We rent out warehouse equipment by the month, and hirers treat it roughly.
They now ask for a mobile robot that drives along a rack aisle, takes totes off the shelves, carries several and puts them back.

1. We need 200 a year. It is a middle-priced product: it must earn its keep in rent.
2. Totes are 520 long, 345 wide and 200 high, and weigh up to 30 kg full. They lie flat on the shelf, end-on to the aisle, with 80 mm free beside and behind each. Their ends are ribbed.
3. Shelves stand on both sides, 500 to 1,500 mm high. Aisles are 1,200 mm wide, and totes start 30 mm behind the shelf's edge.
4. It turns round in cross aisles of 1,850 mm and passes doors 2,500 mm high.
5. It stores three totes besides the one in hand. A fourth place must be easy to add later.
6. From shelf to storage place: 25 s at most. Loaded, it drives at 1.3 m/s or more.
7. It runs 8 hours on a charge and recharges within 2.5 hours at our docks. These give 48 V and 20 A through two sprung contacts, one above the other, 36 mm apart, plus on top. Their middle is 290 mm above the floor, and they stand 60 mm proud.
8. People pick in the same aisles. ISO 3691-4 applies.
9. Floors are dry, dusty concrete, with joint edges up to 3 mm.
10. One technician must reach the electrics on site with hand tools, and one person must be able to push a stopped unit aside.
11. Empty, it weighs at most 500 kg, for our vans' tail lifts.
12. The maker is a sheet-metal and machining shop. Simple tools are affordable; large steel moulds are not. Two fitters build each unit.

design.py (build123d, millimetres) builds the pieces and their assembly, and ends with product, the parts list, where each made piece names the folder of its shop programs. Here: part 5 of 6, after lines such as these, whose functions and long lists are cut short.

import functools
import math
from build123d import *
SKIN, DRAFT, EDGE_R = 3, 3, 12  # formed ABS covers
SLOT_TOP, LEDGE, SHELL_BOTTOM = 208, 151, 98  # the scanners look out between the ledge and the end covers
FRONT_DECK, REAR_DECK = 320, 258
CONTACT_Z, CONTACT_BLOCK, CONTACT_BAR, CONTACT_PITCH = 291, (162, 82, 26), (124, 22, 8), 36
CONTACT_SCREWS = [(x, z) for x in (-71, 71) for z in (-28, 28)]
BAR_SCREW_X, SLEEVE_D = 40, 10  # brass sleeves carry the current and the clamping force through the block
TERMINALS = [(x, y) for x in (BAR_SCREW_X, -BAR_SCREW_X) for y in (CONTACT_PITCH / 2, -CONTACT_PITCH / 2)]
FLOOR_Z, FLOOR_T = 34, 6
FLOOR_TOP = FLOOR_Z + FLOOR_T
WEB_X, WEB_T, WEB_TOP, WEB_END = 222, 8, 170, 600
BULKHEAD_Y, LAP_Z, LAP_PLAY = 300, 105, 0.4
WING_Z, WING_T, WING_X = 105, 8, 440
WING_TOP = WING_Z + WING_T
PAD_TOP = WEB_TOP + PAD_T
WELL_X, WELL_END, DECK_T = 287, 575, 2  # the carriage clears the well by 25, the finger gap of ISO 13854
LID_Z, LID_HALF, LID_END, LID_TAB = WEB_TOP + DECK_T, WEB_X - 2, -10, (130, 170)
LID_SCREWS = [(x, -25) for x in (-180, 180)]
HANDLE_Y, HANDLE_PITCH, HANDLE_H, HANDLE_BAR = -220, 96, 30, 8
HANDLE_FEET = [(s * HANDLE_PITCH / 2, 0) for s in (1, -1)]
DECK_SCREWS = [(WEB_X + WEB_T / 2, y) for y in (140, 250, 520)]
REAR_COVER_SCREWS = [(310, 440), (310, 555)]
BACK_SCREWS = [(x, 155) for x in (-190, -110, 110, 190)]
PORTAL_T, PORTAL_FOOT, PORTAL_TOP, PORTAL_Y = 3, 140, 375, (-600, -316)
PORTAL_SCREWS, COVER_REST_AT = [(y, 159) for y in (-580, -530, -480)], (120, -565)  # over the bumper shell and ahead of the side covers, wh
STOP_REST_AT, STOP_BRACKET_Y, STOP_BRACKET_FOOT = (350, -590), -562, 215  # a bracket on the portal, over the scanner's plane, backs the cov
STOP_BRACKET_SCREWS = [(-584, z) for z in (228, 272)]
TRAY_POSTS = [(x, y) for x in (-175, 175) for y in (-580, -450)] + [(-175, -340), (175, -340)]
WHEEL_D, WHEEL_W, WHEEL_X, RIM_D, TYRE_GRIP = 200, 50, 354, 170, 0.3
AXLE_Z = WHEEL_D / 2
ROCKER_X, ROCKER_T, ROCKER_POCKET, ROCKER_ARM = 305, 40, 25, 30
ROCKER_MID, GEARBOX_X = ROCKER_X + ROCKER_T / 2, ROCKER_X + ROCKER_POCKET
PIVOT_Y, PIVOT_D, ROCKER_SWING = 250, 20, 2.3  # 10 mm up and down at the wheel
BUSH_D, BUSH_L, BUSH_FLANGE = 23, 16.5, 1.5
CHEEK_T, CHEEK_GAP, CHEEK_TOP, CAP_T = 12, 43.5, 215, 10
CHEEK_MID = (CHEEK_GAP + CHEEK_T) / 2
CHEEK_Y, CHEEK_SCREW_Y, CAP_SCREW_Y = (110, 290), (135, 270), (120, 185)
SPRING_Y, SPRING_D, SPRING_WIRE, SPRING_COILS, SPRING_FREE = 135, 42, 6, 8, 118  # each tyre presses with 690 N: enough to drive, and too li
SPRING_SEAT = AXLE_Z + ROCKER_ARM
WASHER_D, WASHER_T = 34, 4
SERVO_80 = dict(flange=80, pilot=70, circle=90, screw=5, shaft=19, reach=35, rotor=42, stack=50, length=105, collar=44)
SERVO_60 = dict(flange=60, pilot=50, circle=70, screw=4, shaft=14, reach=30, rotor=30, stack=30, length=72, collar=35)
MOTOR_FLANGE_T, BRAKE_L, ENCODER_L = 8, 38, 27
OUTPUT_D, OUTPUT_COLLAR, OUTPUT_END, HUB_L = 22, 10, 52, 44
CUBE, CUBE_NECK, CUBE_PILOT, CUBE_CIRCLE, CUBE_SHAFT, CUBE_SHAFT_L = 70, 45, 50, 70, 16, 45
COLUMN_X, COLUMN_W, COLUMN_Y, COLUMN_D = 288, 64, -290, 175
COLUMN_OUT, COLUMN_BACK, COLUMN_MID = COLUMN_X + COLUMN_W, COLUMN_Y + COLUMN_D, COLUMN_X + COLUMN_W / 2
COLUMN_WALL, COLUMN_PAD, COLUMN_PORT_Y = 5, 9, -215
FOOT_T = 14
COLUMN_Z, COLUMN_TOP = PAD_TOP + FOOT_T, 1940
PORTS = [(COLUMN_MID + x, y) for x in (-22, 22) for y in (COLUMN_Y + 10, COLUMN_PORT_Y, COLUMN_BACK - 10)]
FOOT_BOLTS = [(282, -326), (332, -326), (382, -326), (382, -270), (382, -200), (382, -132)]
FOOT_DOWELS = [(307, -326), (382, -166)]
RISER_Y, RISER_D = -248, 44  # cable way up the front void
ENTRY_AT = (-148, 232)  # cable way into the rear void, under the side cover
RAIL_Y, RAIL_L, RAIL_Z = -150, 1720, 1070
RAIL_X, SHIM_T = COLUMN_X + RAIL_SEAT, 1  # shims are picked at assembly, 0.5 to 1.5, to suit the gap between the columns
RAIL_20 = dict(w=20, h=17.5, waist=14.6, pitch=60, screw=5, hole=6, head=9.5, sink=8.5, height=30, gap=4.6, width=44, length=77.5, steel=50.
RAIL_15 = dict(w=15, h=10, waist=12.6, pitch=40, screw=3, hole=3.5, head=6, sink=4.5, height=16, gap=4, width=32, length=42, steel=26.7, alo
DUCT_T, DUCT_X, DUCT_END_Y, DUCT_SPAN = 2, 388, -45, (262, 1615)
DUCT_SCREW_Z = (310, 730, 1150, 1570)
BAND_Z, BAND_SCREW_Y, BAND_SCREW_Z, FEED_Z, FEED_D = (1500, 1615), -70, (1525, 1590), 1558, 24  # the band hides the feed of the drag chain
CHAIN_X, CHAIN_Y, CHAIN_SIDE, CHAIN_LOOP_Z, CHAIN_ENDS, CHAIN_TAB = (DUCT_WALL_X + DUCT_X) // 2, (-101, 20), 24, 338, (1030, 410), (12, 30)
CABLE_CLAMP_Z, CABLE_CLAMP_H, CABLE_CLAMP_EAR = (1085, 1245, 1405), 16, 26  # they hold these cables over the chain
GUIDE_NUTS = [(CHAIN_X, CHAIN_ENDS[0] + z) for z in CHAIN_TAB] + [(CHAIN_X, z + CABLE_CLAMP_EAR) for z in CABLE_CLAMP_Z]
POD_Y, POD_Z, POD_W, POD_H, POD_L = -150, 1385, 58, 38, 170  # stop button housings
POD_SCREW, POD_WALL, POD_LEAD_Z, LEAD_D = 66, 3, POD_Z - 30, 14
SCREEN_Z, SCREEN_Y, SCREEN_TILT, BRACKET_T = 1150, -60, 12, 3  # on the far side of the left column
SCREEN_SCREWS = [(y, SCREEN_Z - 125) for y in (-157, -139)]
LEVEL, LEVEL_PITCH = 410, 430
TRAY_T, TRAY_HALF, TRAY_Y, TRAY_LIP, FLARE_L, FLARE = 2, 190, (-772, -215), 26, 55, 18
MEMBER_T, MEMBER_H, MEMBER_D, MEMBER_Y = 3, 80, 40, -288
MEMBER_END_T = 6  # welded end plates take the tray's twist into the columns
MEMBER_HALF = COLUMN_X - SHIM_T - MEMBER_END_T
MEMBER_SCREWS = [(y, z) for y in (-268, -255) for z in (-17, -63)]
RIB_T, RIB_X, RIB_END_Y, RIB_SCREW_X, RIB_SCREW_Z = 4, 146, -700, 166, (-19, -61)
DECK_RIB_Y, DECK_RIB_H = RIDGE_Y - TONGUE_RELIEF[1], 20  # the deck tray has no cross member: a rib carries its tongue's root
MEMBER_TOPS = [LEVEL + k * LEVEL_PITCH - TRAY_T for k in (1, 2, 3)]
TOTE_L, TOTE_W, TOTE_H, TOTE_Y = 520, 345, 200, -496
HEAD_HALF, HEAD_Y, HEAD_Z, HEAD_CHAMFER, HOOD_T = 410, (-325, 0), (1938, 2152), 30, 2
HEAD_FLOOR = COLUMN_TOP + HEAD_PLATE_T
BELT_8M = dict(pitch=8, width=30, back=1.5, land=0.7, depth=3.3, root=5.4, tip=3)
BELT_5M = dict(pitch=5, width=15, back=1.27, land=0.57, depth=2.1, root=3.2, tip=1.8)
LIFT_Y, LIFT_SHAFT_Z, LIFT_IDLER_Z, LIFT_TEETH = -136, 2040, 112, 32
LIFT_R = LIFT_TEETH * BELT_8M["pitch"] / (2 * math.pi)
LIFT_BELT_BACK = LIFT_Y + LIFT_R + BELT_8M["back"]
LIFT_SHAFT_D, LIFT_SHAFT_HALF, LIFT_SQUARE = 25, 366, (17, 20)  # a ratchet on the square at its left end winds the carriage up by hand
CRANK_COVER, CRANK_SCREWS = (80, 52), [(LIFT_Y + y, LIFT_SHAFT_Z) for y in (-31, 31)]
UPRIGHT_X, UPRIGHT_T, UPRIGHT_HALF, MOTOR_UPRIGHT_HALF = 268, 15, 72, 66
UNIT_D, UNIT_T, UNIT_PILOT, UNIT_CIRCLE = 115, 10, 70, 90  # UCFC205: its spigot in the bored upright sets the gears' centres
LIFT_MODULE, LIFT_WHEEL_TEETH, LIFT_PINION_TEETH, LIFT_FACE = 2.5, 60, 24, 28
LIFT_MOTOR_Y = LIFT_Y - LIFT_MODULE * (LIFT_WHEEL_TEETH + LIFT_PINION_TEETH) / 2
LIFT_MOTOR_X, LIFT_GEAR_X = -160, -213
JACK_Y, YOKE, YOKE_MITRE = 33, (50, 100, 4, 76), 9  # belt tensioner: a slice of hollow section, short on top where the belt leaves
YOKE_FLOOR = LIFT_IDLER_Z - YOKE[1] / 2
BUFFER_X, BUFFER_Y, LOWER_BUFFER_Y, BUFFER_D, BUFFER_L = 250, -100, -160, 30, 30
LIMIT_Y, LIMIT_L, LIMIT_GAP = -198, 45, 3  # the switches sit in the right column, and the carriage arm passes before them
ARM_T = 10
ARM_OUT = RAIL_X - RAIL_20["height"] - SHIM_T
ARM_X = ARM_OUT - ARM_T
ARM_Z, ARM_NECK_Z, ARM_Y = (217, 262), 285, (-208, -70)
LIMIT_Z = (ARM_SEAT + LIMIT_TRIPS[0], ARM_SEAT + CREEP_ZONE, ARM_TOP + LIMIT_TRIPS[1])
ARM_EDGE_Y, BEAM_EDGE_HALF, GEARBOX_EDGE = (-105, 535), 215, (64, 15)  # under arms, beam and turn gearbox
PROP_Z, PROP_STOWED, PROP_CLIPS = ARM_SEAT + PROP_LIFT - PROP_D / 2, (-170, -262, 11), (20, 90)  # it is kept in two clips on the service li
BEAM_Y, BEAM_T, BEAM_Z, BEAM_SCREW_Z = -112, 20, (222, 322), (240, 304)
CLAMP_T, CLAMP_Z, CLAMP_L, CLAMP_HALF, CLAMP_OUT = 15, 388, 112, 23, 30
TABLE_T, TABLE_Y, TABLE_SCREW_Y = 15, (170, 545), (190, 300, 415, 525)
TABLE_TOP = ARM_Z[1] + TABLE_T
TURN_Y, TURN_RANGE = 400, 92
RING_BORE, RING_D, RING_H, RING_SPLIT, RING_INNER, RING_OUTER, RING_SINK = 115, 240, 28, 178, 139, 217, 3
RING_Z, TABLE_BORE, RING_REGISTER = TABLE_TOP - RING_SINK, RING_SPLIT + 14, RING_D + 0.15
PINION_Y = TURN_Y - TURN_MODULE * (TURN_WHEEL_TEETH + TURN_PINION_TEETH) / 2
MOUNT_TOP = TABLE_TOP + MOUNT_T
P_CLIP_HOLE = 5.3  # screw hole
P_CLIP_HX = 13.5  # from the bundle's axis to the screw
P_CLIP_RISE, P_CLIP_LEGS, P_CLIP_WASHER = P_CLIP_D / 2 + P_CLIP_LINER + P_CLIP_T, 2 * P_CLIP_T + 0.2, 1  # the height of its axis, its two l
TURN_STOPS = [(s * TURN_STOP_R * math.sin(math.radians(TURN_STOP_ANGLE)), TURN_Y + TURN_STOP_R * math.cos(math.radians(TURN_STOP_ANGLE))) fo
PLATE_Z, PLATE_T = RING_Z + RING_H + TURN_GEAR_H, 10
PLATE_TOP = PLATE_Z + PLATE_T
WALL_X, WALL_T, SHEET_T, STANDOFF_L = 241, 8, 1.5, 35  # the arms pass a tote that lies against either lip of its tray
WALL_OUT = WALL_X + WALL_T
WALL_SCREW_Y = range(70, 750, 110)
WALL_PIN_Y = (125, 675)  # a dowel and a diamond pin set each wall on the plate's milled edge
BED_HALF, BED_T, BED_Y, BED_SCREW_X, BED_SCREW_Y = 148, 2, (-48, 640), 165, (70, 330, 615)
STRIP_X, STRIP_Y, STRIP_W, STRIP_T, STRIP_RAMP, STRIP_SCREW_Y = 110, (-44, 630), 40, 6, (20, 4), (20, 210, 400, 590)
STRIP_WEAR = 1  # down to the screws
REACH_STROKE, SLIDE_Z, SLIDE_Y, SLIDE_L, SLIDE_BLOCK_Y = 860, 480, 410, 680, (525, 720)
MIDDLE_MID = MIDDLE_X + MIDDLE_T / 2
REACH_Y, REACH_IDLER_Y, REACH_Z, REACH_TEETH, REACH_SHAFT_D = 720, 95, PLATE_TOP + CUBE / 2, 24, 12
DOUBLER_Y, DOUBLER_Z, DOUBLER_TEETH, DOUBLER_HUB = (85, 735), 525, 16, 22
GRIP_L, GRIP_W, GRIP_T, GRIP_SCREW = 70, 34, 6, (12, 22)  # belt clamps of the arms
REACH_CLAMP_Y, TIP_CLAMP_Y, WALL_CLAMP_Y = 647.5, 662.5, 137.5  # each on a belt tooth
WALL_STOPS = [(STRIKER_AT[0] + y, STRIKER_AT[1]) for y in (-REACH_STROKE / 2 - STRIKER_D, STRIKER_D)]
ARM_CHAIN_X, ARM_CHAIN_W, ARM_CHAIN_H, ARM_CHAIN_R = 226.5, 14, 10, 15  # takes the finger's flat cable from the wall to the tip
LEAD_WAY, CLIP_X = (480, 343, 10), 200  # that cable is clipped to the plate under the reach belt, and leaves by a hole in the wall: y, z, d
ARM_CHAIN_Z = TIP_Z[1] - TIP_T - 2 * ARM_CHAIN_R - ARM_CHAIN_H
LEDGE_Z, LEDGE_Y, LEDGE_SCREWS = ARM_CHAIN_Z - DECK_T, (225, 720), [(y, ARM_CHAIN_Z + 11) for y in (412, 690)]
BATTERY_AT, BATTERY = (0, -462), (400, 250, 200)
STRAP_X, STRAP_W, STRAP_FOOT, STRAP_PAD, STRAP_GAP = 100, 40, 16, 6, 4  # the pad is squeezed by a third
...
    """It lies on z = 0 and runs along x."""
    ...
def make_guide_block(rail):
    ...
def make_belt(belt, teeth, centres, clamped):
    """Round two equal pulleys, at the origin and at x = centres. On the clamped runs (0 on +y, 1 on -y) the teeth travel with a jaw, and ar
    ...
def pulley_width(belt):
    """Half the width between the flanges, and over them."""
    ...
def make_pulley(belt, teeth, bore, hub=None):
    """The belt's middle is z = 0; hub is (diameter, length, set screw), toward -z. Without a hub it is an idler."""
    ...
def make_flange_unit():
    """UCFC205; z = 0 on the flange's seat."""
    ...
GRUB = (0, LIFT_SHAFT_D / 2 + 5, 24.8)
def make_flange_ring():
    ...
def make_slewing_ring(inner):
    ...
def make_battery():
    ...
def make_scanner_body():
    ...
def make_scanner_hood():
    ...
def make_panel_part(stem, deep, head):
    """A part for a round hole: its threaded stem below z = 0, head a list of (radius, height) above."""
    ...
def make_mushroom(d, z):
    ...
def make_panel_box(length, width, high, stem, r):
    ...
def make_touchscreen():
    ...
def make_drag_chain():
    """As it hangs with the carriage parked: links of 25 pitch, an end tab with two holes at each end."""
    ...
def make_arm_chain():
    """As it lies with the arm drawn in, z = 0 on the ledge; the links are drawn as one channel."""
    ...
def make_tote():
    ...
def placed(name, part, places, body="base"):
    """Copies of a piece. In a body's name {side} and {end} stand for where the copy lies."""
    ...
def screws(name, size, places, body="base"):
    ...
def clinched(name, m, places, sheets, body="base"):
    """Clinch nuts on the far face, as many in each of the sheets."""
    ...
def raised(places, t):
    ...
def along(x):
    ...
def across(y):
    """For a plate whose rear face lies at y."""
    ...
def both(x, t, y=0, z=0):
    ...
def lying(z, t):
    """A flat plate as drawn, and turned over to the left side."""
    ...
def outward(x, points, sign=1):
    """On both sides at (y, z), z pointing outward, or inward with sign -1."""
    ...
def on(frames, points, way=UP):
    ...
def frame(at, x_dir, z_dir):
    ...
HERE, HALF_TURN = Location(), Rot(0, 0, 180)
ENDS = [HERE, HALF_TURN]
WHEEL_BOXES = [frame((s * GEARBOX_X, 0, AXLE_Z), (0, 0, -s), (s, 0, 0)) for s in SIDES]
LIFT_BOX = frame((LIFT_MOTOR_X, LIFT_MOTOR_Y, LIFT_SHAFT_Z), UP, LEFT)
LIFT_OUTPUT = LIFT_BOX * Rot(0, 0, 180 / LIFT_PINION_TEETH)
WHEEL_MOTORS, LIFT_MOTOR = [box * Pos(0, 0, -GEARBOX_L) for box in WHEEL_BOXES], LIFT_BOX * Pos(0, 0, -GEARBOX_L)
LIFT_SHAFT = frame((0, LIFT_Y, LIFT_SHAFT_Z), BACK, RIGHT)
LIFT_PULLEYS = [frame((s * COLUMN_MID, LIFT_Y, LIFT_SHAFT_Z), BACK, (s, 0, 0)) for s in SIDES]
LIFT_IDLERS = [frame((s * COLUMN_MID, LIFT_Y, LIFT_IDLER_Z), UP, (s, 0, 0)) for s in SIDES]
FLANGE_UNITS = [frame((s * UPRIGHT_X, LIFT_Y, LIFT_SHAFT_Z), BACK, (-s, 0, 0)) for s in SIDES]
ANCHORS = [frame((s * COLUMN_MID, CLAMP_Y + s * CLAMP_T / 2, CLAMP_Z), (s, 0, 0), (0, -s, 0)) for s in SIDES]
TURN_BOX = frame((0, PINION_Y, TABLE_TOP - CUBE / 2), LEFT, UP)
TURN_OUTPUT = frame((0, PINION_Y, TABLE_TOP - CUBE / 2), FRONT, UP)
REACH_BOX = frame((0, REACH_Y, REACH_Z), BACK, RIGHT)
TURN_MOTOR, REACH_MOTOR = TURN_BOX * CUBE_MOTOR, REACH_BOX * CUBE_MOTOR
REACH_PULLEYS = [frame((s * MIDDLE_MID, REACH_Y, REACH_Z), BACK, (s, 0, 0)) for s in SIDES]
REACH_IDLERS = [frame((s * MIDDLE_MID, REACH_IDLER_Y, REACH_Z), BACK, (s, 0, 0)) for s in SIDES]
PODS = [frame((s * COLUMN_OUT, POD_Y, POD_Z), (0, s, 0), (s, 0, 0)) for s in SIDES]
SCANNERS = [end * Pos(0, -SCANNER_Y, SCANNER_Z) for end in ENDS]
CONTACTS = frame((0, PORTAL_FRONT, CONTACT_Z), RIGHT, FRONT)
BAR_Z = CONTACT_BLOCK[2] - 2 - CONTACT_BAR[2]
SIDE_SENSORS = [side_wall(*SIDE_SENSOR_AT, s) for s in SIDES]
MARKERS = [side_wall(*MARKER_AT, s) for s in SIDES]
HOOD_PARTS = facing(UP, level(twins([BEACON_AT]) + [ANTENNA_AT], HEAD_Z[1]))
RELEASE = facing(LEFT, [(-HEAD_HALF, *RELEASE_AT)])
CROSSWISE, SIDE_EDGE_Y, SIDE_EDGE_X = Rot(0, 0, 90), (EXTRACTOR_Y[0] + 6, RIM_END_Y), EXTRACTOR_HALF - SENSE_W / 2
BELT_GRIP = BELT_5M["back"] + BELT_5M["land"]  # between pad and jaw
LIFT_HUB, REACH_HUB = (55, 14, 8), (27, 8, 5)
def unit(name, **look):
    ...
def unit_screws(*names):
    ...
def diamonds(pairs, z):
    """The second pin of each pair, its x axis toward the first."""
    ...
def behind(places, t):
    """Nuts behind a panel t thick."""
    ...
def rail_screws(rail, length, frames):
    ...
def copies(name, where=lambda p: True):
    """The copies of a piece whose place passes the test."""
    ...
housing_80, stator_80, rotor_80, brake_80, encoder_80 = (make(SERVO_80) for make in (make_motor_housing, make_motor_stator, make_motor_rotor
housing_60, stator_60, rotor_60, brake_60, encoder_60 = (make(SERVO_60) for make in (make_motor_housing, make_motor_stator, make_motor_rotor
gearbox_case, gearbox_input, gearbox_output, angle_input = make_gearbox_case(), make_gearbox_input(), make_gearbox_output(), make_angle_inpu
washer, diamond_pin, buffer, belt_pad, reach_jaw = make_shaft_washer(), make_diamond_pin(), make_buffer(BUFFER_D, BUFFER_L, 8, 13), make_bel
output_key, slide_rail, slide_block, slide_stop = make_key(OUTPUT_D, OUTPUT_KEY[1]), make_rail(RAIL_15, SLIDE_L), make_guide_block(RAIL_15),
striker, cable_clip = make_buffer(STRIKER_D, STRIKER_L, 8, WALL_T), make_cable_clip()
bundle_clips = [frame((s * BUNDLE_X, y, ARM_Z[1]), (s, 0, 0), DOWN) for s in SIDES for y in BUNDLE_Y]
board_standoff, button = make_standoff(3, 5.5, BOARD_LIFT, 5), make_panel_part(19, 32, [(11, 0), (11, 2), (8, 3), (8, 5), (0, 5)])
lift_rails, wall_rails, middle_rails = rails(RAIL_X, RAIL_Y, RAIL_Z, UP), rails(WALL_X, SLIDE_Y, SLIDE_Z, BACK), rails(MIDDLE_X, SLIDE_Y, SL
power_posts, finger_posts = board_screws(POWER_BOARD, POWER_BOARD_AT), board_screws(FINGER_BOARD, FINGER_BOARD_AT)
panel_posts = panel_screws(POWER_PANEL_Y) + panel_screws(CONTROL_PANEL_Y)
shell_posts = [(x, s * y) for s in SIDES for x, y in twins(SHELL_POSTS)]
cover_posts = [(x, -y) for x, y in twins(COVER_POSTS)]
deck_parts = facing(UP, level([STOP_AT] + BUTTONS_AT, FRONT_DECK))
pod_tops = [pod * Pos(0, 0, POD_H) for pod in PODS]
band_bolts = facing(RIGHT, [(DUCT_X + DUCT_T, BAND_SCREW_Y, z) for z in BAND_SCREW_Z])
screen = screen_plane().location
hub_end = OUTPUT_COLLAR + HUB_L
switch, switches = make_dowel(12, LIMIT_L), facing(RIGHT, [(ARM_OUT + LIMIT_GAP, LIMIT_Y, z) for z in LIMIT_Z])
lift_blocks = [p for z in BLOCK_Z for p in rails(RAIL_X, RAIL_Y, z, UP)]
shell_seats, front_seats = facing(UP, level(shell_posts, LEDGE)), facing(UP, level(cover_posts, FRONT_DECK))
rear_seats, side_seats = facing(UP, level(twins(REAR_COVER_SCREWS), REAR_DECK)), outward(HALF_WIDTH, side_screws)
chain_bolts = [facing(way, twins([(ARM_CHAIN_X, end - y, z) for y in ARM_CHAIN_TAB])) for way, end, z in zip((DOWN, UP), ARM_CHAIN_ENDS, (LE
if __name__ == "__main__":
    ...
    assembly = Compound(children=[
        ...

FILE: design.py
        # drive modules
        *placed("Rocker", make_rocker(), [frame((s * (ROCKER_X + ROCKER_T), 0, AXLE_Z), BACK, (-s, 0, 0)) for s in SIDES], "{side} rocker"),  # Rocker
        *placed("Pivot bush", make_bush(PIVOT_D + 0.04, BUSH_D, BUSH_L, 30, BUSH_FLANGE), outward(ROCKER_X + ROCKER_T, [(PIVOT_Y, AXLE_Z)]) + outward(ROCKER_X, [(PIVOT_Y, AXLE_Z)], -1), "{side} rocker"),  # Pivot bush
        *placed("Rocker cheek", make_rocker_cheek(), [p for s in SIDES for p in both(ROCKER_MID + s * CHEEK_MID - CHEEK_T / 2, CHEEK_T)]),  # Rocker cheek
        *placed("Pivot pin", make_pivot_pin(), outward(ROCKER_MID + CHEEK_MID + CHEEK_T / 2, [(PIVOT_Y, AXLE_Z)])),  # Pivot pin
        *placed("Shaft washer", washer, outward(ROCKER_MID - CHEEK_MID - CHEEK_T / 2, [(PIVOT_Y, AXLE_Z)], -1)),  # Shaft washer
        *screws("Pivot screw", "ISO4762 M8x20", outward(ROCKER_MID - CHEEK_MID - CHEEK_T / 2 - WASHER_T, [(PIVOT_Y, AXLE_Z)], -1)),  # Pivot screw
        *placed("Rocker spring", make_rocker_spring(), [Pos(s * ROCKER_MID, SPRING_Y, SPRING_SEAT) for s in SIDES], "{side} rocker"),  # Rocker spring
        *placed("Bump stop", make_ring(11.7, 22, CHEEK_TOP - SPRING_SEAT - 5.5), [Pos(s * ROCKER_MID, SPRING_Y, SPRING_SEAT) for s in SIDES], "{side} rocker"),  # Bump stop
        *placed("Guide screw", make_guide_screw(), [Pos(s * ROCKER_MID, SPRING_Y, SPRING_SEAT) for s in SIDES], "{side} rocker"),  # Guide screw
        *placed("Spring cap", make_spring_cap(), [Pos(s * ROCKER_MID, 0, CHEEK_TOP) for s in SIDES]),  # Spring cap
        *screws("Cap screw", "ISO4762 M6x20", facing(UP, twins([(ROCKER_MID + s * CHEEK_MID, y, CHEEK_TOP + CAP_T) for s in SIDES for y in CAP_SCREW_Y]))),  # Cap screw
        *screws("Cheek screw", "ISO4762 M8x20", facing(DOWN, level(twins(CHEEK_SCREWS), FLOOR_Z))),  # Cheek screw
        *placed("Wheel gearbox", gearbox_case, WHEEL_BOXES, "{side} rocker"),  # Wheel gearbox
        *placed("Wheel gearbox input", gearbox_input, WHEEL_BOXES, "{side} rotor"),  # Wheel gearbox input
        *placed("Wheel gearbox output", gearbox_output, WHEEL_BOXES, "{side} wheel"),  # Wheel gearbox output
        *screws("Gearbox screw", "ISO4762 M6x25", on(WHEEL_BOXES, level(GEARBOX_SCREWS, ROCKER_T - ROCKER_POCKET)), "{side} rocker"),  # Gearbox screw
        *placed("Wheel motor", housing_80, WHEEL_MOTORS, "{side} rocker"),  # Wheel motor
        *placed("Wheel motor stator", stator_80, WHEEL_MOTORS, "{side} rocker"),  # Wheel motor stator
        *placed("Wheel motor rotor", rotor_80, WHEEL_MOTORS, "{side} rotor"),  # Wheel motor rotor
        *placed("Wheel motor brake", brake_80, WHEEL_MOTORS, "{side} rocker"),  # Wheel motor brake
        *placed("Wheel motor encoder", encoder_80, WHEEL_MOTORS, "{side} rocker"),  # Wheel motor encoder
        *screws("Motor screw", "ISO4762 M5x16", on(WHEEL_MOTORS, level(motor_screws(SERVO_80), -MOTOR_FLANGE_T), DOWN), "{side} rocker"),  # Motor screw
        *screws("Collar screw", "ISO4762 M5x16", on(WHEEL_MOTORS, [collar_screw(SERVO_80)], BACK), "{side} rotor"),  # Collar screw
        *placed("Output key", output_key, [box * Pos(0, 0, OUTPUT_KEY[0]) for box in WHEEL_BOXES], "{side} wheel"),  # Output key
        *placed("Wheel hub", make_wheel_hub(), [box * Pos(0, 0, OUTPUT_COLLAR) for box in WHEEL_BOXES], "{side} wheel"),  # Wheel hub
        *placed("Tyre", make_tyre(), [box * Pos(0, 0, WHEEL_X - GEARBOX_X) for box in WHEEL_BOXES], "{side} wheel"),  # Tyre
        *placed("Shaft washer", washer, [box * Pos(0, 0, hub_end) for box in WHEEL_BOXES], "{side} wheel"),  # Shaft washer
        *screws("Shaft screw", "ISO4762 M8x20", [box * Pos(0, 0, hub_end + WASHER_T) for box in WHEEL_BOXES], "{side} wheel"),  # Shaft screw
        # battery, scanners and electrics in the base
        *placed("Battery tray", make_battery_tray(), [Pos(*BATTERY_AT, FLOOR_TOP)]),  # Battery tray
        *placed("Battery", make_battery(), [Pos(*BATTERY_AT, FLOOR_TOP + DECK_T)]),  # Battery
        *placed("Battery strap", make_battery_strap(), [Pos(s * STRAP_X, BATTERY_AT[1], FLOOR_TOP + DECK_T) for s in SIDES]),  # Battery strap
        *screws("Strap screw", "ISO4762 M6x10", facing(UP, level(STRAP_SCREWS, FLOOR_TOP + 2 * DECK_T))),  # Strap screw
        *placed("Strap pad", make_strap_pad(), [Pos(s * STRAP_X, BATTERY_AT[1], FLOOR_TOP + DECK_T + BATTERY[2] + STRAP_GAP) for s in SIDES]),  # Strap pad
        *placed("Battery portal", make_battery_portal(), [HERE]),  # Battery portal
        *clinched("Large clinch nut", 6, outward(WEB_X - PORTAL_T, PORTAL_SCREWS, -1) + facing(LEFT, [(WEB_X - PORTAL_T, *at) for at in STOP_BRACKET_SCREWS]), ["Battery portal-1"]),  # Large clinch nut
        *clinched("Clinch nut", 5, facing(DOWN, level(TRAY_POSTS, PORTAL_TOP - PORTAL_T)), ["Battery portal-1"]),  # Clinch nut
        *placed("Cover rest", make_cover_rest(), facing(UP, level(twins([COVER_REST_AT]), PORTAL_TOP) + level([STOP_REST_AT], STOP_SHELF_Z))),  # Cover rest
        *placed("Stop bracket", make_stop_bracket(), [HERE]),  # Stop bracket
        *screws("Stop bracket screw", "ISO4762 M6x12", facing(RIGHT, [(WEB_X + PORTAL_T, *at) for at in STOP_BRACKET_SCREWS])),  # Stop bracket screw
        *screws("Portal screw", "ISO4762 M6x16", outward(WEB_X + WEB_T, PORTAL_SCREWS)),  # Portal screw
        *placed("Contact block", make_contact_block(), [CONTACTS]),  # Contact block
        *placed("Contact bar", make_contact_bar(), [CONTACTS * Pos(0, s * CONTACT_PITCH / 2, BAR_Z) for s in SIDES]),  # Contact bar
        *placed("Terminal sleeve", make_ring(6.4, SLEEVE_D, BAR_Z), on([CONTACTS], level(TERMINALS, BAR_Z), DOWN)),  # Terminal sleeve
        *placed("Terminal washer", make_ring(6.4, 18, 1.6), on([CONTACTS], level(TERMINALS, 0), DOWN)),  # Terminal washer
        *screws("Terminal screw", "ISO4762 M6x25", on([CONTACTS], level(TERMINALS, -1.6), DOWN)),  # Terminal screw
        *screws("Contact block screw", "ISO4762 M5x16", on([CONTACTS], level(CONTACT_SCREWS, -PORTAL_T), DOWN)),  # Contact block screw
        *placed("Scanner stand", make_scanner_stand(), [end * Pos(0, -SCANNER_Y, FLOOR_TOP) for end in ENDS]),  # Scanner stand
        *placed("Safety scanner", make_scanner_body(), SCANNERS),  # Safety scanner
        *placed("Scanner window", make_scanner_hood(), SCANNERS),  # Scanner window
        *screws("Scanner screw", "ISO4762 M5x10", on(SCANNERS, level(SCANNER_SCREWS, -PORTAL_T), DOWN)),  # Scanner screw
        *screws("Stand screw", "ISO4762 M6x10", facing(UP, level(STAND_FEET, FLOOR_TOP + PORTAL_T))),  # Stand screw
        *placed("Panel standoff", make_standoff(5, 8, PANEL_Z - FLOOR_TOP, 6), facing(UP, level(panel_posts, FLOOR_TOP))),  # Panel standoff
        *placed("Power panel", make_power_panel(), [Pos(0, 0, PANEL_Z)]),  # Power panel
        *placed("Control panel", make_control_panel(), [Pos(0, 0, PANEL_Z)]),  # Control panel
        *screws("Panel screw", "ISO4762 M5x12", facing(UP, level(panel_posts, PANEL_TOP))),  # Panel screw
        *unit("Wheel drive", fins=9),  # Wheel drive
        *unit("Braking resistor", fins=12),  # Braking resistor
        *placed("Camera stand", make_camera_stand(), [Pos(0, 0, FLOOR_TOP)]),  # Camera stand
        *screws("Camera stand screw", "ISO4762 M6x10", facing(UP, level(CAMERA_FEET, FLOOR_TOP + PORTAL_T))),  # Camera stand screw
        *unit("Floor camera", lens="down"),  # Floor camera
        *unit("Converter", fins=7),  # Converter
        *unit("Contactor"),  # Contactor
        *unit("Main fuse"),  # Main fuse
        *unit("Computer", fins=13),  # Computer
        *unit("Safety controller"),  # Safety controller
        *unit("Radio"),  # Radio
        *screws("Unit screw", "ISO4762 M4x8", unit_screws("Wheel drive", "Braking resistor", "Floor camera", "Converter", "Contactor", "Main fuse", "Computer", "Safety controller", "Radio")),  # Unit screw
        *placed("Radar stand", make_radar_stand(), [Pos(s * RADAR_AT[0], 0, 0) for s in SIDES]),  # Radar stand
        *screws("Radar stand screw", "ISO4762 M5x10", facing(BACK, [(x, BULKHEAD_Y + WEB_T / 2 + PORTAL_T, z) for x, z in twins(RADAR_STAND_SCREWS)])),  # Radar stand screw
        *unit("Safety radar", lens="front"),  # Safety radar
        *screws("Radar screw", "ISO4762 M4x8", unit_screws("Safety radar")),  # Radar screw
        *placed("Board standoff", board_standoff, facing(UP, level(power_posts, PANEL_TOP))),  # Board standoff
        *placed("Power board", make_power_board(), [Pos(*POWER_BOARD_AT, PANEL_TOP + BOARD_LIFT)]),  # Power board
        *screws("Board screw", "ISO4762 M3x6", facing(UP, level(power_posts, PANEL_TOP + BOARD_LIFT + BOARD_T))),  # Board screw

        # covers of the base
        *placed("Shell standoff", make_standoff(5, 10, LEDGE - SKIN - WING_TOP, 8), facing(UP, level(shell_posts, WING_TOP))),  # Shell standoff
        *placed("Bumper shell", make_bumper_shell(), ENDS),  # Bumper shell
        *placed("Safety edge", make_safety_edge(), ENDS),  # Safety edge
        *placed("Cover washer", make_ring(5.3, 15, 1.2), shell_seats + front_seats + rear_seats + side_seats),  # Cover washer
        *screws("Shell screw", "ISO7380 M5x12", raised(shell_seats, 1.2)),  # Shell screw
        *placed("Cover post", make_cover_post(), facing(UP, level(cover_posts, WING_TOP))),  # Cover post
        *screws("Post screw", "ISO4762 M5x20", facing(DOWN, level(cover_posts, WING_Z))),  # Post screw
        *placed("Front cover", make_front_cover(), [HERE]),  # Front cover
        *screws("Front cover screw", "ISO7380 M5x12", raised(front_seats, 1.2)),  # Front cover screw
        *placed("Rear cover", make_rear_cover(), [HALF_TURN]),  # Rear cover
        *screws("Rear cover screw", "ISO7380 M5x10", raised(rear_seats, 1.2)),  # Rear cover screw
        *placed("Right side cover", make_right_side_cover(), [HERE]),  # Right side cover
        *placed("Left side cover", make_left_side_cover(), [HERE]),  # Left side cover
        *screws("Side cover screw", "ISO7380 M5x12", raised(side_seats, 1.2)),  # Side cover screw
        *placed("Hump cover", make_hump_cover(), [HERE]),  # Hump cover
        *placed("Hump back", make_hump_back(), [across(BACK_Y + DECK_T)]),  # Hump back
        *screws("Hump screw", "ISO4762 M5x10", facing(BACK, [(x, BACK_Y + DECK_T, z) for x, z in BACK_SCREWS])),  # Hump screw
        *placed("Centre deck", make_centre_deck(), [HERE]),  # Centre deck
        *clinched("Clinch nut", 5, facing(DOWN, level(twins(REAR_COVER_SCREWS), REAR_DECK - SKIN - DECK_T) + level(LID_SCREWS, WEB_TOP)), ["Centre deck-1"]),  # Clinch nut
        *placed("Service lid", make_service_lid(), [Pos(0, 0, LID_Z)]),  # Service lid
        *placed("Lid handle", make_bow_handle(), [Pos(0, HANDLE_Y, LID_Z + DECK_T)]),  # Lid handle
        *screws("Handle screw", "ISO7380 M4x10", facing(DOWN, [(x, HANDLE_Y, LID_Z) for x, _ in HANDLE_FEET])),  # Handle screw
        *screws("Lid screw", "ISO7380 M5x8", facing(UP, level(LID_SCREWS, LID_Z + DECK_T))),  # Lid screw
        *placed("Pin clip", make_pin_clip(), [Pos(PROP_STOWED[0] + x, PROP_STOWED[1], LID_Z + DECK_T) for x in PROP_CLIPS]),  # Pin clip
        *placed("Prop pin", make_prop_pin(), [frame((*PROP_STOWED[:2], LID_Z + DECK_T + PROP_STOWED[2]), BACK, RIGHT)]),  # Prop pin
        *screws("Deck screw", "ISO7380 M5x10", facing(UP, level(twins(DECK_SCREWS), WEB_TOP + DECK_T))),  # Deck screw
        *placed("Light strip", make_light_strip(), [light_place(sx, sy) for sy in SIDES for sx in SIDES]),  # Light strip
        *placed("Side sensor", make_panel_box(90, 70, 6, 16, 6), SIDE_SENSORS),  # Side sensor
        *placed("Sensor nut", make_nut(16, 22, 5), behind(SIDE_SENSORS, SKIN)),  # Sensor nut
        *placed("Marker lamp", make_panel_part(12, 24, [(9, 0), (9, 5, 4), (0, 6)]), MARKERS),  # Marker lamp
        *placed("Marker nut", make_nut(12, 17, 3), behind(MARKERS, SKIN)),  # Marker nut
        *placed("Deck stop button", make_panel_part(22, 47, [(14.75, 0), (14.75, 11), (0, 11)]), deck_parts[:1]),  # Deck stop button
        *placed("Deck stop head", make_mushroom(40, 11), deck_parts[:1]),  # Deck stop head
        *placed("Deck stop nut", make_nut(22, 27, 6), behind(deck_parts[:1], SKIN)),  # Deck stop nut
        *placed("Power switch", button, deck_parts[1:2]),  # Power switch
        *placed("Push button", button, deck_parts[2:4]),  # Push button
        *placed("Brake switch", button, deck_parts[4:5]),  # Brake switch
        *placed("Service socket", make_panel_part(19, 32, [(12, 0), (12, 7, 2), (0, 7)]), deck_parts[5:]),  # Service socket
        *placed("Button nut", make_nut(19, 22, 3), behind(deck_parts[1:], SKIN)),  # Button nut
        # mast
        *placed("Right column", make_right_column(), [Pos(0, 0, COLUMN_Z)]),  # Right column
        *placed("Left column", make_left_column(), [Pos(0, 0, COLUMN_Z)]),  # Left column
        *placed("Mast foot", make_mast_foot(), lying(PAD_TOP, FOOT_T)),  # Mast foot
        *screws("Column screw", "ISO4762 M8x35", facing(DOWN, level(twins(PORTS), PAD_TOP))),  # Column screw
        *screws("Foot bolt", "ISO4762 M10x30", facing(UP, level(twins(FOOT_BOLTS), COLUMN_Z))),  # Foot bolt
        *placed("Foot dowel", make_dowel(8, 24), facing(UP, level(twins(FOOT_DOWELS[:1]), PAD_TOP - 12))),  # Foot dowel
        *placed("Lift rail", make_rail(RAIL_20, RAIL_L), lift_rails),  # Lift rail
        *screws("Lift rail screw", "ISO4762 M5x16", rail_screws(RAIL_20, RAIL_L, lift_rails)),  # Lift rail screw
        *placed("Lower buffer", buffer, facing(UP, twins([(BUFFER_X, LOWER_BUFFER_Y, PAD_TOP)]))),  # Lower buffer
        *placed("Limit switch", switch, switches[:2]),  # Limit switch
        *placed("Upper limit switch", switch, switches[2:]),  # Upper limit switch
        *placed("Switch nut", make_nut(12, 17, 4), facing(LEFT, [(COLUMN_X, LIMIT_Y, z) for z in LIMIT_Z])),  # Switch nut
        *placed("Idler yoke", make_idler_yoke(), [Pos(s * COLUMN_MID, LIFT_Y, LIFT_IDLER_Z) for s in SIDES]),  # Idler yoke
        *placed("Lift idler hub", make_ring(12.2, 28, YOKE[0] - 2 * YOKE[2]), [p * Pos(0, 0, YOKE[2] - YOKE[0] / 2) for p in LIFT_IDLERS]),  # Lift idler hub
        *placed("Lift idler pulley", make_pulley(BELT_8M, LIFT_TEETH, 28.1), LIFT_IDLERS, "{side} lift idler"),  # Lift idler pulley
        *screws("Idler bolt", "ISO4762 M12x65", [p * Pos(0, 0, YOKE[0] / 2) for p in LIFT_IDLERS]),  # Idler bolt
        *placed("Idler nut", make_nut(12, 18, 10.8), behind(LIFT_IDLERS, YOKE[0] / 2)),  # Idler nut
        *screws("Jack screw", "ISO4017 M8x40", facing(DOWN, level(twins(JACK_SCREWS), FLOOR_Z))),  # Jack screw
        *placed("Jack nut", make_nut(8, 13, 6.8), [p for way, z in ((UP, FLOOR_TOP), (DOWN, YOKE_FLOOR), (UP, YOKE_FLOOR + YOKE[2])) for p in facing(way, level(twins(JACK_SCREWS), z))]),  # Jack nut
        *placed("Lift belt", make_belt(BELT_8M, LIFT_TEETH, LIFT_SHAFT_Z - LIFT_IDLER_Z, [1]), [frame(p.position, UP, RIGHT) for p in LIFT_IDLERS]),  # Lift belt
        *placed("Chain guide", make_chain_guide(), [HERE]),  # Chain guide
        *clinched("Small clinch nut", 4, facing(FRONT, [(x, COLUMN_BACK, z) for x, z in GUIDE_NUTS]), ["Chain guide-1"]),  # Small clinch nut
        *placed("Grommet", make_grommet(LEAD_D, 10, COLUMN_WALL), outward(COLUMN_OUT, [(POD_Y, POD_LEAD_Z)]) + facing(LEFT, [(-COLUMN_OUT, POD_Y, SCREEN_Z)])),  # Grommet
        *placed("Feed grommet", make_grommet(FEED_D, 19, COLUMN_WALL), facing(RIGHT, [(COLUMN_OUT, RISER_Y, FEED_Z)]) + outward(COLUMN_OUT, [ENTRY_AT])),  # Feed grommet
        *placed("Guide grommet", make_grommet(FEED_D, 19, DUCT_T), facing(BACK, [(CHAIN_X, COLUMN_BACK + DUCT_T, FEED_Z)])),  # Guide grommet
        *screws("Guide fixing screw", "ISO7380 M5x8", facing(BACK, [(COLUMN_MID, COLUMN_BACK + DUCT_T, z) for z in DUCT_SCREW_Z])),  # Guide fixing screw
        *placed("Guide band", make_guide_band(), [HERE]),  # Guide band
        *screws("Band screw", "ISO7380 M5x8", facing(FRONT, [(COLUMN_MID, COLUMN_Y - DUCT_T, z) for z in BAND_SCREW_Z])),  # Band screw
        *screws("Band bolt", "ISO7380 M5x10", band_bolts),  # Band bolt
        *placed("Band nut", make_nut(5, 8, 4.7), behind(band_bolts, 2 * DUCT_T)),  # Band nut
        *placed("Drag chain", make_drag_chain(), [Pos(CHAIN_X, 0, 0)]),  # Drag chain
        *placed("Cable clamp", make_cable_clamp(), [Pos(CHAIN_X, CHAIN_Y[0], z) for z in CABLE_CLAMP_Z]),  # Cable clamp
        *screws("Chain screw", "ISO7380 M4x6", facing(BACK, [(x, COLUMN_BACK + 2 * DUCT_T, z) for x, z in GUIDE_NUTS])),  # Chain screw
        *placed("Stop pod", make_stop_pod(), PODS),  # Stop pod
        *screws("Pod screw", "ISO4762 M4x8", on(PODS, [(0, s * POD_SCREW, POD_WALL) for s in SIDES])),  # Pod screw
        *placed("Mast stop button", make_panel_part(16, 28, [(11, 0), (11, 7), (0, 7)]), pod_tops),  # Mast stop button
        *placed("Mast stop head", make_mushroom(30, 7), pod_tops),  # Mast stop head
        *placed("Mast stop nut", make_nut(16, 19, 5), behind(pod_tops, POD_WALL)),  # Mast stop nut
        *placed("Screen bracket", make_screen_bracket(), [HERE]),  # Screen bracket
        *placed("Touchscreen", make_touchscreen(), [screen]),  # Touchscreen
        *screws("Screen screw", "ISO7380 M4x8", on([screen], level(VESA, -BRACKET_T), DOWN)),  # Screen screw
        *screws("Bracket screw", "ISO7380 M5x8", facing(LEFT, [(SCREEN_FOOT[0], y, z) for y, z in SCREEN_SCREWS])),  # Bracket screw
        # trays
        *placed("Cross member", make_cross_member(), [Pos(0, 0, z) for z in MEMBER_TOPS]),  # Cross member
        *clinched("Large clinch nut", 6, facing(BACK, [p for top in MEMBER_TOPS for z in RIB_SCREW_Z for p in twins([(RIB_SCREW_X, MEMBER_Y + MEMBER_T, top + z)])]), copies("Cross member")),  # Large clinch nut
        *placed("Member end", make_member_end(), [p for top in MEMBER_TOPS for p in both(MEMBER_HALF, MEMBER_END_T, z=top)]),  # Member end
        *placed("Member shim", make_member_shim(), [p for top in MEMBER_TOPS for p in both(COLUMN_X - SHIM_T, SHIM_T, z=top)]),  # Member shim
        *screws("Member screw", "ISO4762 M6x16", outward(MEMBER_HALF, [(y, top + z) for top in MEMBER_TOPS for y, z in MEMBER_SCREWS], -1)),  # Member screw
        *placed("Tray", make_tray(), [Pos(0, 0, z) for z in MEMBER_TOPS[:2]]),  # Tray
        *placed("Right tray rib", make_right_tray_rib(), [Pos(0, 0, z) for z in MEMBER_TOPS[:2]]),  # Right tray rib
        *placed("Left tray rib", make_left_tray_rib(), [Pos(0, 0, z) for z in MEMBER_TOPS[:2]]),  # Left tray rib
        *screws("Rib screw", "ISO4762 M6x12", facing(FRONT, twins([(RIB_SCREW_X, MEMBER_Y - RIB_T, top + z) for top in MEMBER_TOPS[:2] for z in RIB_SCREW_Z]))),  # Rib screw
        *placed("Tray spacer", make_tray_spacer(), facing(UP, level(TRAY_POSTS, PORTAL_TOP))),  # Tray spacer
        *placed("Deck tray", make_deck_tray(), [Pos(0, 0, LEVEL - TRAY_T)]),  # Deck tray
        *placed("Deck tray rib", make_deck_tray_rib(), [across(DECK_RIB_Y)]),  # Deck tray rib
        *screws("Tray screw", "ISO4762 M5x35", facing(UP, level(TRAY_POSTS, LEVEL - TRAY_T - SPACER_SINK))),  # Tray screw
        *placed("Tote", make_tote(), [Pos(0, TOTE_Y, LEVEL)], "tote"),  # Tote
        # head
        *placed("Head plate", make_head_plate(), [Pos(0, 0, COLUMN_TOP)]),  # Head plate
        *screws("Head screw", "ISO4762 M8x30", facing(UP, level(twins(PORTS), HEAD_FLOOR))),  # Head screw
        *placed("Buffer", buffer, facing(DOWN, twins([(BUFFER_X, BUFFER_Y, COLUMN_TOP)]))),  # Buffer
        *placed("Bearing upright", make_bearing_upright(), both(UPRIGHT_X, UPRIGHT_T, LIFT_Y, LIFT_SHAFT_Z)),  # Bearing upright
        *placed("Motor upright", make_motor_upright(), [Pos(0, LIFT_MOTOR_Y, LIFT_SHAFT_Z) * along(LIFT_MOTOR_X - UPRIGHT_T)]),  # Motor upright
        *placed("Upright dowel", make_dowel(6, 20), facing(UP, level(UPRIGHT_DOWELS[::2], HEAD_FLOOR - 10))),  # Upright dowel
        *placed("Diamond pin", diamond_pin, diamonds(twins(FOOT_DOWELS), PAD_TOP) + diamonds(UPRIGHT_DOWELS, HEAD_FLOOR)),  # Diamond pin
        *screws("Upright screw", "ISO4762 M8x30", facing(DOWN, level(UPRIGHT_SCREWS, COLUMN_TOP))),  # Upright screw
        *placed("Flange bearing", make_flange_unit(), FLANGE_UNITS),  # Flange bearing
        *placed("Flange bearing ring", make_flange_ring(), FLANGE_UNITS, "lift shaft"),  # Flange bearing ring
        *screws("Bearing set screw", "ISO4026 M6x5", on(FLANGE_UNITS, [GRUB], BACK), "lift shaft"),  # Bearing set screw
        *placed("Bearing washer", make_ring(10.5, 20, 2), on(FLANGE_UNITS, level(UNIT_BOLTS, UNIT_T))),  # Bearing washer
        *screws("Bearing bolt", "ISO4762 M10x25", on(FLANGE_UNITS, level(UNIT_BOLTS, UNIT_T + 2))),  # Bearing bolt
        *placed("Lift shaft", make_lift_shaft(), [LIFT_SHAFT], "lift shaft"),  # Lift shaft
        *placed("Lift key", make_key(LIFT_SHAFT_D, 32), [LIFT_SHAFT * Pos(0, 0, z) for z in LIFT_KEYS], "lift shaft"),  # Lift key
        *placed("Lift gear", make_lift_gear(), [LIFT_SHAFT * Pos(0, 0, LIFT_GEAR_X)], "lift shaft"),  # Lift gear
        *screws("Gear set screw", "ISO4026 M6x8", on([LIFT_SHAFT], [(LIFT_SHAFT_D / 2 + 3 + 8, 0, LIFT_GEAR_X + LIFT_FACE + 8)], RIGHT), "lift shaft"),  # Gear set screw
        *placed("Lift pulley", make_pulley(BELT_8M, LIFT_TEETH, LIFT_SHAFT_D, LIFT_HUB), LIFT_PULLEYS, "lift shaft"),  # Lift pulley
        *screws("Lift pulley set screw", "ISO4026 M8x12", on(LIFT_PULLEYS, [(0, LIFT_SHAFT_D / 2 + 12, -pulley_width(BELT_8M)[1] - LIFT_HUB[1] / 2)], BACK), "lift shaft"),  # Lift pulley set screw
        *placed("Lift gearbox", gearbox_case, [LIFT_BOX]),  # Lift gearbox
        *placed("Lift gearbox input", gearbox_input, [LIFT_BOX], "lift rotor"),  # Lift gearbox input
        *placed("Lift gearbox output", gearbox_output, [LIFT_OUTPUT], "lift pinion"),  # Lift gearbox output
        *screws("Gearbox screw", "ISO4762 M6x25", on([LIFT_BOX], level(GEARBOX_SCREWS, UPRIGHT_T))),  # Gearbox screw
        *placed("Lift motor", housing_80, [LIFT_MOTOR]),  # Lift motor
        *placed("Lift motor stator", stator_80, [LIFT_MOTOR]),  # Lift motor stator
        *placed("Lift motor rotor", rotor_80, [LIFT_MOTOR], "lift rotor"),  # Lift motor rotor
        *placed("Lift motor brake", brake_80, [LIFT_MOTOR]),  # Lift motor brake
        *placed("Lift motor encoder", encoder_80, [LIFT_MOTOR]),  # Lift motor encoder
        *screws("Motor screw", "ISO4762 M5x16", on([LIFT_MOTOR], level(motor_screws(SERVO_80), -MOTOR_FLANGE_T), DOWN)),  # Motor screw
        *screws("Collar screw", "ISO4762 M5x16", on([LIFT_MOTOR], [collar_screw(SERVO_80)], BACK), "lift rotor"),  # Collar screw
        *placed("Output key", output_key, [LIFT_OUTPUT * Pos(0, 0, OUTPUT_KEY[0])], "lift pinion"),  # Output key
        *placed("Lift pinion", make_lift_pinion(), [LIFT_OUTPUT * Pos(0, 0, OUTPUT_COLLAR)], "lift pinion"),  # Lift pinion
        *placed("Shaft washer", washer, [LIFT_OUTPUT * Pos(0, 0, hub_end)], "lift pinion"),  # Shaft washer
        *screws("Shaft screw", "ISO4762 M8x20", [LIFT_OUTPUT * Pos(0, 0, hub_end + WASHER_T)], "lift pinion"),  # Shaft screw
        *unit("Lift drive", fins=9),  # Lift drive
        *screws("Lift drive screw", "ISO4762 M4x12", unit_screws("Lift drive")),  # Lift drive screw
        *placed("Hood wrap", make_hood_wrap(), [HERE]),  # Hood wrap
        *placed("Hood face", make_hood_face(), [across(HEAD_Y[0] + HOOD_T), across(HEAD_Y[1])]),  # Hood face
        *screws("Hood screw", "ISO7380 M5x12", facing(UP, level(HOOD_SCREWS, HEAD_Z[1]))),  # Hood screw
        *placed("Beacon", make_panel_part(22, 20, [(38, 0), (38, 38, 8), (0, 40)]), HOOD_PARTS[:2]),  # Beacon
        *placed("Antenna", make_panel_box(180, 70, 34, 22, 20), HOOD_PARTS[2:]),  # Antenna
        *placed("Hood nut", make_nut(22, 30, 6), behind(HOOD_PARTS, HOOD_T)),  # Hood nut
        *clinched("Small clinch nut", 4, facing(RIGHT, [(HOOD_T - HEAD_HALF, y, z) for y, z in CRANK_SCREWS]), ["Hood wrap-1"]),  # Small clinch nut
        *placed("Crank cover", make_crank_cover(), [along(-HEAD_HALF - HOOD_T)]),  # Crank cover
        *screws("Crank cover screw", "ISO7380 M4x8", facing(LEFT, [(-HEAD_HALF - HOOD_T, y, z) for y, z in CRANK_SCREWS])),  # Crank cover screw
        *placed("Release button", button, RELEASE),  # Release button
        *placed("Release nut", make_nut(19, 22, 3), behind(RELEASE, HOOD_T)),  # Release nut
        # carriage
        *placed("Lift block", make_guide_block(RAIL_20), lift_blocks, "carriage"),  # Lift block
        *placed("Block shim", make_block_shim(), raised(lift_blocks, RAIL_20["height"]), "carriage"),  # Block shim
        *placed("Carriage arm", make_carriage_arm(), both(ARM_X, ARM_T), "carriage"),  # Carriage arm
        *placed("Arm edge", make_hanging_edge(ARM_EDGE_Y[1] - ARM_EDGE_Y[0]), [Pos(s * (ARM_X + ARM_T / 2), sum(ARM_EDGE_Y) / 2, ARM_Z[0]) for s in SIDES], "carriage"),  # Arm edge
        *placed("Beam edge", make_hanging_edge(2 * BEAM_EDGE_HALF), [Pos(0, BEAM_Y, BEAM_Z[0]) * CROSSWISE], "carriage"),  # Beam edge
        *placed("Gearbox edge", make_hanging_edge(GEARBOX_EDGE[0], *GEARBOX_EDGE), [Pos(0, PINION_Y, TABLE_TOP - CUBE)], "carriage"),  # Gearbox edge
        *screws("Lift block screw", "ISO4762 M5x16", outward(ARM_X, LIFT_BLOCK_SCREWS, -1), "carriage"),  # Lift block screw
        *placed("Carriage beam", make_carriage_beam(), [across(BEAM_Y + BEAM_T / 2)], "carriage"),  # Carriage beam
        *screws("Beam screw", "ISO4762 M8x25", outward(ARM_OUT, [(BEAM_Y, z) for z in BEAM_SCREW_Z]), "carriage"),  # Beam screw
        *placed("Belt anchor", make_belt_anchor(), ANCHORS, "carriage"),  # Belt anchor
        *placed("Anchor washer", make_ring(8.4, 16, 1.6), outward(ARM_X, CLAMP_BOLTS, -1), "carriage"),  # Anchor washer
        *screws("Anchor screw", "ISO4762 M8x25", outward(ARM_X - 1.6, CLAMP_BOLTS, -1), "carriage"),  # Anchor screw
        *placed("Lift jaw", make_lift_jaw(), [frame((s * COLUMN_MID, LIFT_Y + LIFT_R - BELT_8M["land"], CLAMP_Z), LEFT, BACK) for s in SIDES], "carriage"),  # Lift jaw
        *screws("Lift jaw screw", "ISO4762 M6x25", facing(BACK, twins([(COLUMN_MID + x, LIFT_BELT_BACK + CLAMP_T, CLAMP_Z + z) for x, z in JAW_SCREWS])), "carriage"),  # Lift jaw screw
        *placed("Chain arm", make_chain_arm(), [HERE], "carriage"),  # Chain arm
        *clinched("Small clinch nut", 4, facing(BACK, [(CHAIN_X, CHAIN_ARM_Y + DUCT_T, CHAIN_ENDS[1] + z) for z in CHAIN_TAB]), ["Chain arm-1"], "carriage"),  # Small clinch nut
        *screws("Chain arm screw", "ISO4762 M5x12", facing(BACK, [(x, LIFT_BELT_BACK + CLAMP_T + DUCT_T, z) for x, z in CHAIN_ARM_SCREWS]), "carriage"),  # Chain arm screw
        *screws("Chain screw", "ISO7380 M4x6", facing(FRONT, [(CHAIN_X, CHAIN_ARM_Y - 2, CHAIN_ENDS[1] + z) for z in CHAIN_TAB]), "carriage"),  # Chain screw
        *placed("Carriage table", make_carriage_table(), [Pos(0, 0, ARM_Z[1])], "carriage"),  # Carriage table
        *screws("Table screw", "ISO4762 M6x20", facing(UP, level(TABLE_SCREWS, TABLE_TOP - 6.5)), "carriage"),  # Table screw
        *placed("Bundle clip", make_p_clip_band(), bundle_clips, "carriage"),  # Bundle clip
        *placed("Bundle clip liner", make_p_clip_liner(), bundle_clips, "carriage"),  # Bundle clip liner
        *placed("Bundle clip washer", make_ring(P_CLIP_HOLE, 10, P_CLIP_WASHER), on(bundle_clips, [(P_CLIP_HX, 0, P_CLIP_LEGS)]), "carriage"),  # Bundle clip washer
        *screws("Bundle clip screw", "ISO7380 M5x12", on(bundle_clips, [(P_CLIP_HX, 0, P_CLIP_LEGS + P_CLIP_WASHER)]), "carriage"),  # Bundle clip screw
        *placed("Turn stop", make_buffer(BUFFER_D, BUFFER_L, 12, TABLE_T), facing(UP, level(TURN_STOPS, TABLE_TOP)), "carriage"),  # Turn stop
        *placed("Gearbox mount", make_gearbox_mount(), [Pos(0, 0, TABLE_TOP)], "carriage"),  # Gearbox mount
        *placed("Mount dowel", make_dowel(6, 20), facing(UP, level(MOUNT_DOWELS[:1], TABLE_TOP - 10)), "carriage"),  # Mount dowel
        *placed("Diamond pin", diamond_pin, diamonds(MOUNT_DOWELS, TABLE_TOP), "carriage"),  # Diamond pin
        *screws("Mount screw", "ISO4762 M6x20", facing(UP, level(MOUNT_SCREWS, MOUNT_TOP)), "carriage"),  # Mount screw
        *placed("Gear guard", make_gear_guard(), [HERE], "carriage"),  # Gear guard
        *screws("Guard screw", "ISO4762 M5x12", facing(UP, level(GUARD_SCREWS, MOUNT_TOP + DECK_T)), "carriage"),  # Guard screw
        *placed("Turn gearbox", make_angle_case(False), [TURN_BOX], "carriage"),  # Turn gearbox
        *placed("Turn gearbox input", angle_input, [TURN_BOX], "turn rotor"),  # Turn gearbox input
        *placed("Turn gearbox output", make_angle_output(False), [TURN_OUTPUT], "turn pinion"),  # Turn gearbox output
        *screws("Turn gearbox screw", "ISO4762 M5x20", facing(UP, level(TURN_BOX_SCREWS, MOUNT_TOP)), "carriage"),  # Turn gearbox screw
        *placed("Turn motor", housing_60, [TURN_MOTOR], "carriage"),  # Turn motor
        *placed("Turn motor stator", stator_60, [TURN_MOTOR], "carriage"),  # Turn motor stator
        *placed("Turn motor rotor", rotor_60, [TURN_MOTOR], "turn rotor"),  # Turn motor rotor
        *placed("Turn motor brake", brake_60, [TURN_MOTOR], "carriage"),  # Turn motor brake
        *placed("Turn motor encoder", encoder_60, [TURN_MOTOR], "carriage"),  # Turn motor encoder
        *screws("Turn motor screw", "ISO4762 M4x16", on([TURN_MOTOR], level(motor_screws(SERVO_60), -MOTOR_FLANGE_T), DOWN), "carriage"),  # Turn motor screw
        *screws("Small collar screw", "ISO4762 M4x12", on([TURN_MOTOR], [collar_screw(SERVO_60)], BACK), "turn rotor"),  # Small collar screw
        *placed("Turn key", make_key(CUBE_SHAFT, CUBE_KEY[1]), [TURN_OUTPUT * Pos(0, 0, CUBE_KEY[0])], "turn pinion"),  # Turn key

        *placed("Turn pinion", make_turn_pinion(), [frame((0, PINION_Y, PINION_Z), FRONT, UP)], "turn pinion"),  # Turn pinion
        *screws("Gear set screw", "ISO4026 M6x8", facing(FRONT, [(0, PINION_Y - TURN_PINION_BOSS, PINION_Z + PINION_SCREW_Z)]), "turn pinion"),  # Gear set screw
        *unit("Turn drive", fins=9),  # Turn drive
        *unit("Junction box"),  # Junction box
        *screws("Turn drive screw", "ISO4762 M4x12", unit_screws("Turn drive", "Junction box"), "carriage"),  # Turn drive screw
        *placed("Slewing bearing outer ring", make_slewing_ring(False), [Pos(0, TURN_Y, RING_Z)], "carriage"),  # Slewing bearing outer ring
        *screws("Outer ring screw", "ISO4762 M8x30", facing(UP, level(RING_OUTER_SCREWS, RING_Z + RING_H - 8.6)), "carriage"),  # Outer ring screw
        # extractor
        *placed("Slewing bearing inner ring", make_slewing_ring(True), [Pos(0, TURN_Y, RING_Z)], "extractor"),  # Slewing bearing inner ring
        *placed("Turn gear", make_turn_gear(), [frame((0, TURN_Y, RING_Z + RING_H), FRONT, UP)], "extractor"),  # Turn gear
        *placed("Extractor plate", make_extractor_plate(), [Pos(0, 0, PLATE_Z)], "extractor"),  # Extractor plate
        *screws("Inner ring screw", "ISO4762 M8x55", facing(UP, level(RING_INNER_SCREWS, PLATE_TOP)), "extractor"),  # Inner ring screw
        *placed("Buffer post", make_buffer_post(), facing(DOWN, level([TURN_PIN], PLATE_Z)), "extractor"),  # Buffer post
        *screws("Buffer post screw", "ISO4762 M8x25", facing(UP, level([TURN_PIN], PLATE_TOP)), "extractor"),  # Buffer post screw
        *placed("Arm wall", make_arm_wall(), both(WALL_X, WALL_T), "extractor"),  # Arm wall
        *screws("Wall screw", "ISO4762 M5x20", outward(WALL_OUT, [(y, PLATE_Z + PLATE_T / 2) for y in WALL_SCREW_Y]), "extractor"),  # Wall screw
        *placed("Wall dowel", make_dowel(PIN_SHANK, 20), outward(WALL_OUT - 20, [(WALL_PIN_Y[0], PLATE_Z + PLATE_T / 2)]), "extractor"),  # Wall dowel
        *placed("Wall pin", diamond_pin, [frame((s * WALL_X, WALL_PIN_Y[1], PLATE_Z + PLATE_T / 2), FRONT, (s, 0, 0)) for s in SIDES], "extractor"),  # Wall pin
        *placed("Wall rail", slide_rail, wall_rails, "extractor"),  # Wall rail
        *screws("Wall rail screw", "ISO4762 M3x12", rail_screws(RAIL_15, SLIDE_L, wall_rails), "extractor"),  # Wall rail screw
        *placed("Wall stop", striker, outward(WALL_X, WALL_STOPS, -1), "extractor"),  # Wall stop
        *placed("Right chain ledge", make_right_chain_ledge(), [HERE], "extractor"),  # Right chain ledge
        *placed("Left chain ledge", make_left_chain_ledge(), [HERE], "extractor"),  # Left chain ledge
        *screws("Ledge screw", "ISO7380 M4x10", outward(WALL_X - DECK_T, LEDGE_SCREWS, -1), "extractor"),  # Ledge screw
        *placed("Arm chain", make_arm_chain(), [Pos(s * ARM_CHAIN_X, 0, ARM_CHAIN_Z) for s in SIDES], "extractor"),  # Arm chain
        *screws("Arm chain screw", "ISO7380 M3x10", chain_bolts[0], "extractor"),  # Arm chain screw
        *placed("Arm chain nut", make_nut(3, 5.5, 2.4), behind(chain_bolts[0], DECK_T + 2), "extractor"),  # Arm chain nut
        *placed("Belt pad", belt_pad, [frame((s * WALL_X, WALL_CLAMP_Y, DOUBLER_Z), UP, (-s, 0, 0)) for s in SIDES], "extractor"),  # Belt pad
        *placed("Reach jaw", reach_jaw, [frame((s * (WALL_X - GRIP_T - BELT_GRIP), WALL_CLAMP_Y, DOUBLER_Z), UP, (s, 0, 0)) for s in SIDES], "extractor"),  # Reach jaw
        *screws("Wall jaw screw", "ISO4762 M4x20", outward(WALL_OUT, grip_screws(WALL_CLAMP_Y, DOUBLER_Z)), "extractor"),  # Wall jaw screw
        *placed("Reach gearbox", make_angle_case(True), [REACH_BOX], "extractor"),  # Reach gearbox
        *placed("Reach gearbox input", angle_input, [REACH_BOX], "reach rotor"),  # Reach gearbox input
        *placed("Reach gearbox output", make_angle_output(True), [REACH_BOX], "reach shaft"),  # Reach gearbox output
        *screws("Reach gearbox screw", "ISO4762 M5x20", facing(DOWN, level(REACH_BOX_SCREWS, PLATE_Z)), "extractor"),  # Reach gearbox screw
        *placed("Reach motor", housing_60, [REACH_MOTOR], "extractor"),  # Reach motor
        *placed("Reach motor stator", stator_60, [REACH_MOTOR], "extractor"),  # Reach motor stator
        *placed("Reach motor rotor", rotor_60, [REACH_MOTOR], "reach rotor"),  # Reach motor rotor
        *placed("Reach motor brake", brake_60, [REACH_MOTOR], "extractor"),  # Reach motor brake
        *placed("Reach motor encoder", encoder_60, [REACH_MOTOR], "extractor"),  # Reach motor encoder
        *screws("Reach motor screw", "ISO4762 M4x16", on([REACH_MOTOR], level(motor_screws(SERVO_60), -MOTOR_FLANGE_T), DOWN), "extractor"),  # Reach motor screw
        *screws("Small collar screw", "ISO4762 M4x12", on([REACH_MOTOR], [collar_screw(SERVO_60)], BACK), "reach rotor"),  # Small collar screw
        *placed("Reach shaft", make_reach_shaft(), [REACH_BOX], "reach shaft"),  # Reach shaft
        *placed("Reach key", make_key(REACH_SHAFT_D, 20), [REACH_BOX * Pos(0, 0, z) for z in REACH_KEYS], "reach shaft"),  # Reach key
        *placed("Reach pulley", make_pulley(BELT_5M, REACH_TEETH, REACH_SHAFT_D, REACH_HUB), REACH_PULLEYS, "reach shaft"),  # Reach pulley
        *screws("Reach pulley set screw", "ISO4026 M5x6", on(REACH_PULLEYS, [(0, REACH_SHAFT_D / 2 + 6, -pulley_width(BELT_5M)[1] - REACH_HUB[1] / 2)], BACK), "reach shaft"),  # Reach pulley set screw
        *placed("Shaft bearing", make_bush(17.2, 28, 8, 30.5, 1.5), outward(WALL_X, [(REACH_Y, REACH_Z)], -1), "extractor"),  # Shaft bearing
        *placed("Shaft bearing ring", make_ring(REACH_SHAFT_D, 17.1, 8), outward(WALL_X - 1.5, [(REACH_Y, REACH_Z)]), "reach shaft"),  # Shaft bearing ring
        *placed("Reach idler hub", make_ring(8.2, 18, WALL_X - MIDDLE_MID + 11), [p * Pos(0, 0, -11) for p in REACH_IDLERS], "extractor"),  # Reach idler hub
        *placed("Reach idler pulley", make_pulley(BELT_5M, REACH_TEETH, 18.1), REACH_IDLERS, "{side} reach idler"),  # Reach idler pulley
        *screws("Reach idler screw", "ISO4762 M8x50", behind(REACH_IDLERS, 11), "extractor"),  # Reach idler screw
        *placed("Reach idler washer", make_ring(8.4, 16, 1.6), outward(WALL_OUT, [(REACH_IDLER_Y, REACH_Z)]), "extractor"),  # Reach idler washer
        *placed("Reach idler nut", make_nut(8, 13, 6.8), outward(WALL_OUT + 1.6, [(REACH_IDLER_Y, REACH_Z)]), "extractor"),  # Reach idler nut
        *placed("Reach belt", make_belt(BELT_5M, REACH_TEETH, REACH_Y - REACH_IDLER_Y, [0]), [frame(p.position, BACK, RIGHT) for p in REACH_IDLERS], "extractor"),  # Reach belt
        *unit("Reach drive", fins=9),  # Reach drive
        *unit("Code camera", lens="front"),  # Code camera
        *unit("Tote sensor", lens="up"),  # Tote sensor
        *screws("Extractor unit screw", "ISO4762 M4x12", unit_screws("Reach drive", "Code camera", "Tote sensor"), "extractor"),  # Extractor unit screw
        *placed("Cable clip", cable_clip, [Pos(s * CLIP_X, LEAD_WAY[0], PLATE_TOP) for s in SIDES], "extractor"),  # Cable clip
        *placed("Board standoff", board_standoff, facing(UP, level(finger_posts, PLATE_TOP)), "extractor"),  # Board standoff
        *placed("Finger board", make_finger_board(), [Pos(*FINGER_BOARD_AT, PLATE_TOP + BOARD_LIFT)], "extractor"),  # Finger board
        *screws("Board screw", "ISO4762 M3x6", facing(UP, level(finger_posts, PLATE_TOP + BOARD_LIFT + BOARD_T)), "extractor"),  # Board screw
        *placed("Bed", make_bed(), [HERE], "extractor"),  # Bed
        *screws("Bed screw", "ISO4762 M5x10", facing(UP, level(BED_SCREWS, PLATE_TOP + BED_T)), "extractor"),  # Bed screw
        *placed("Wear strip", make_wear_strip(), [Pos(s * STRIP_X, 0, BED_TOP) for s in SIDES], "extractor"),  # Wear strip
        *screws("Strip screw", "ISO10642 M4x16", facing(UP, level(STRIP_SCREWS, LEVEL - STRIP_WEAR)), "extractor"),  # Strip screw
        *unit("Range sensor", lens="front"),  # Range sensor
        *screws("Range sensor screw", "ISO4762 M4x12", unit_screws("Range sensor"), "extractor"),  # Range sensor screw
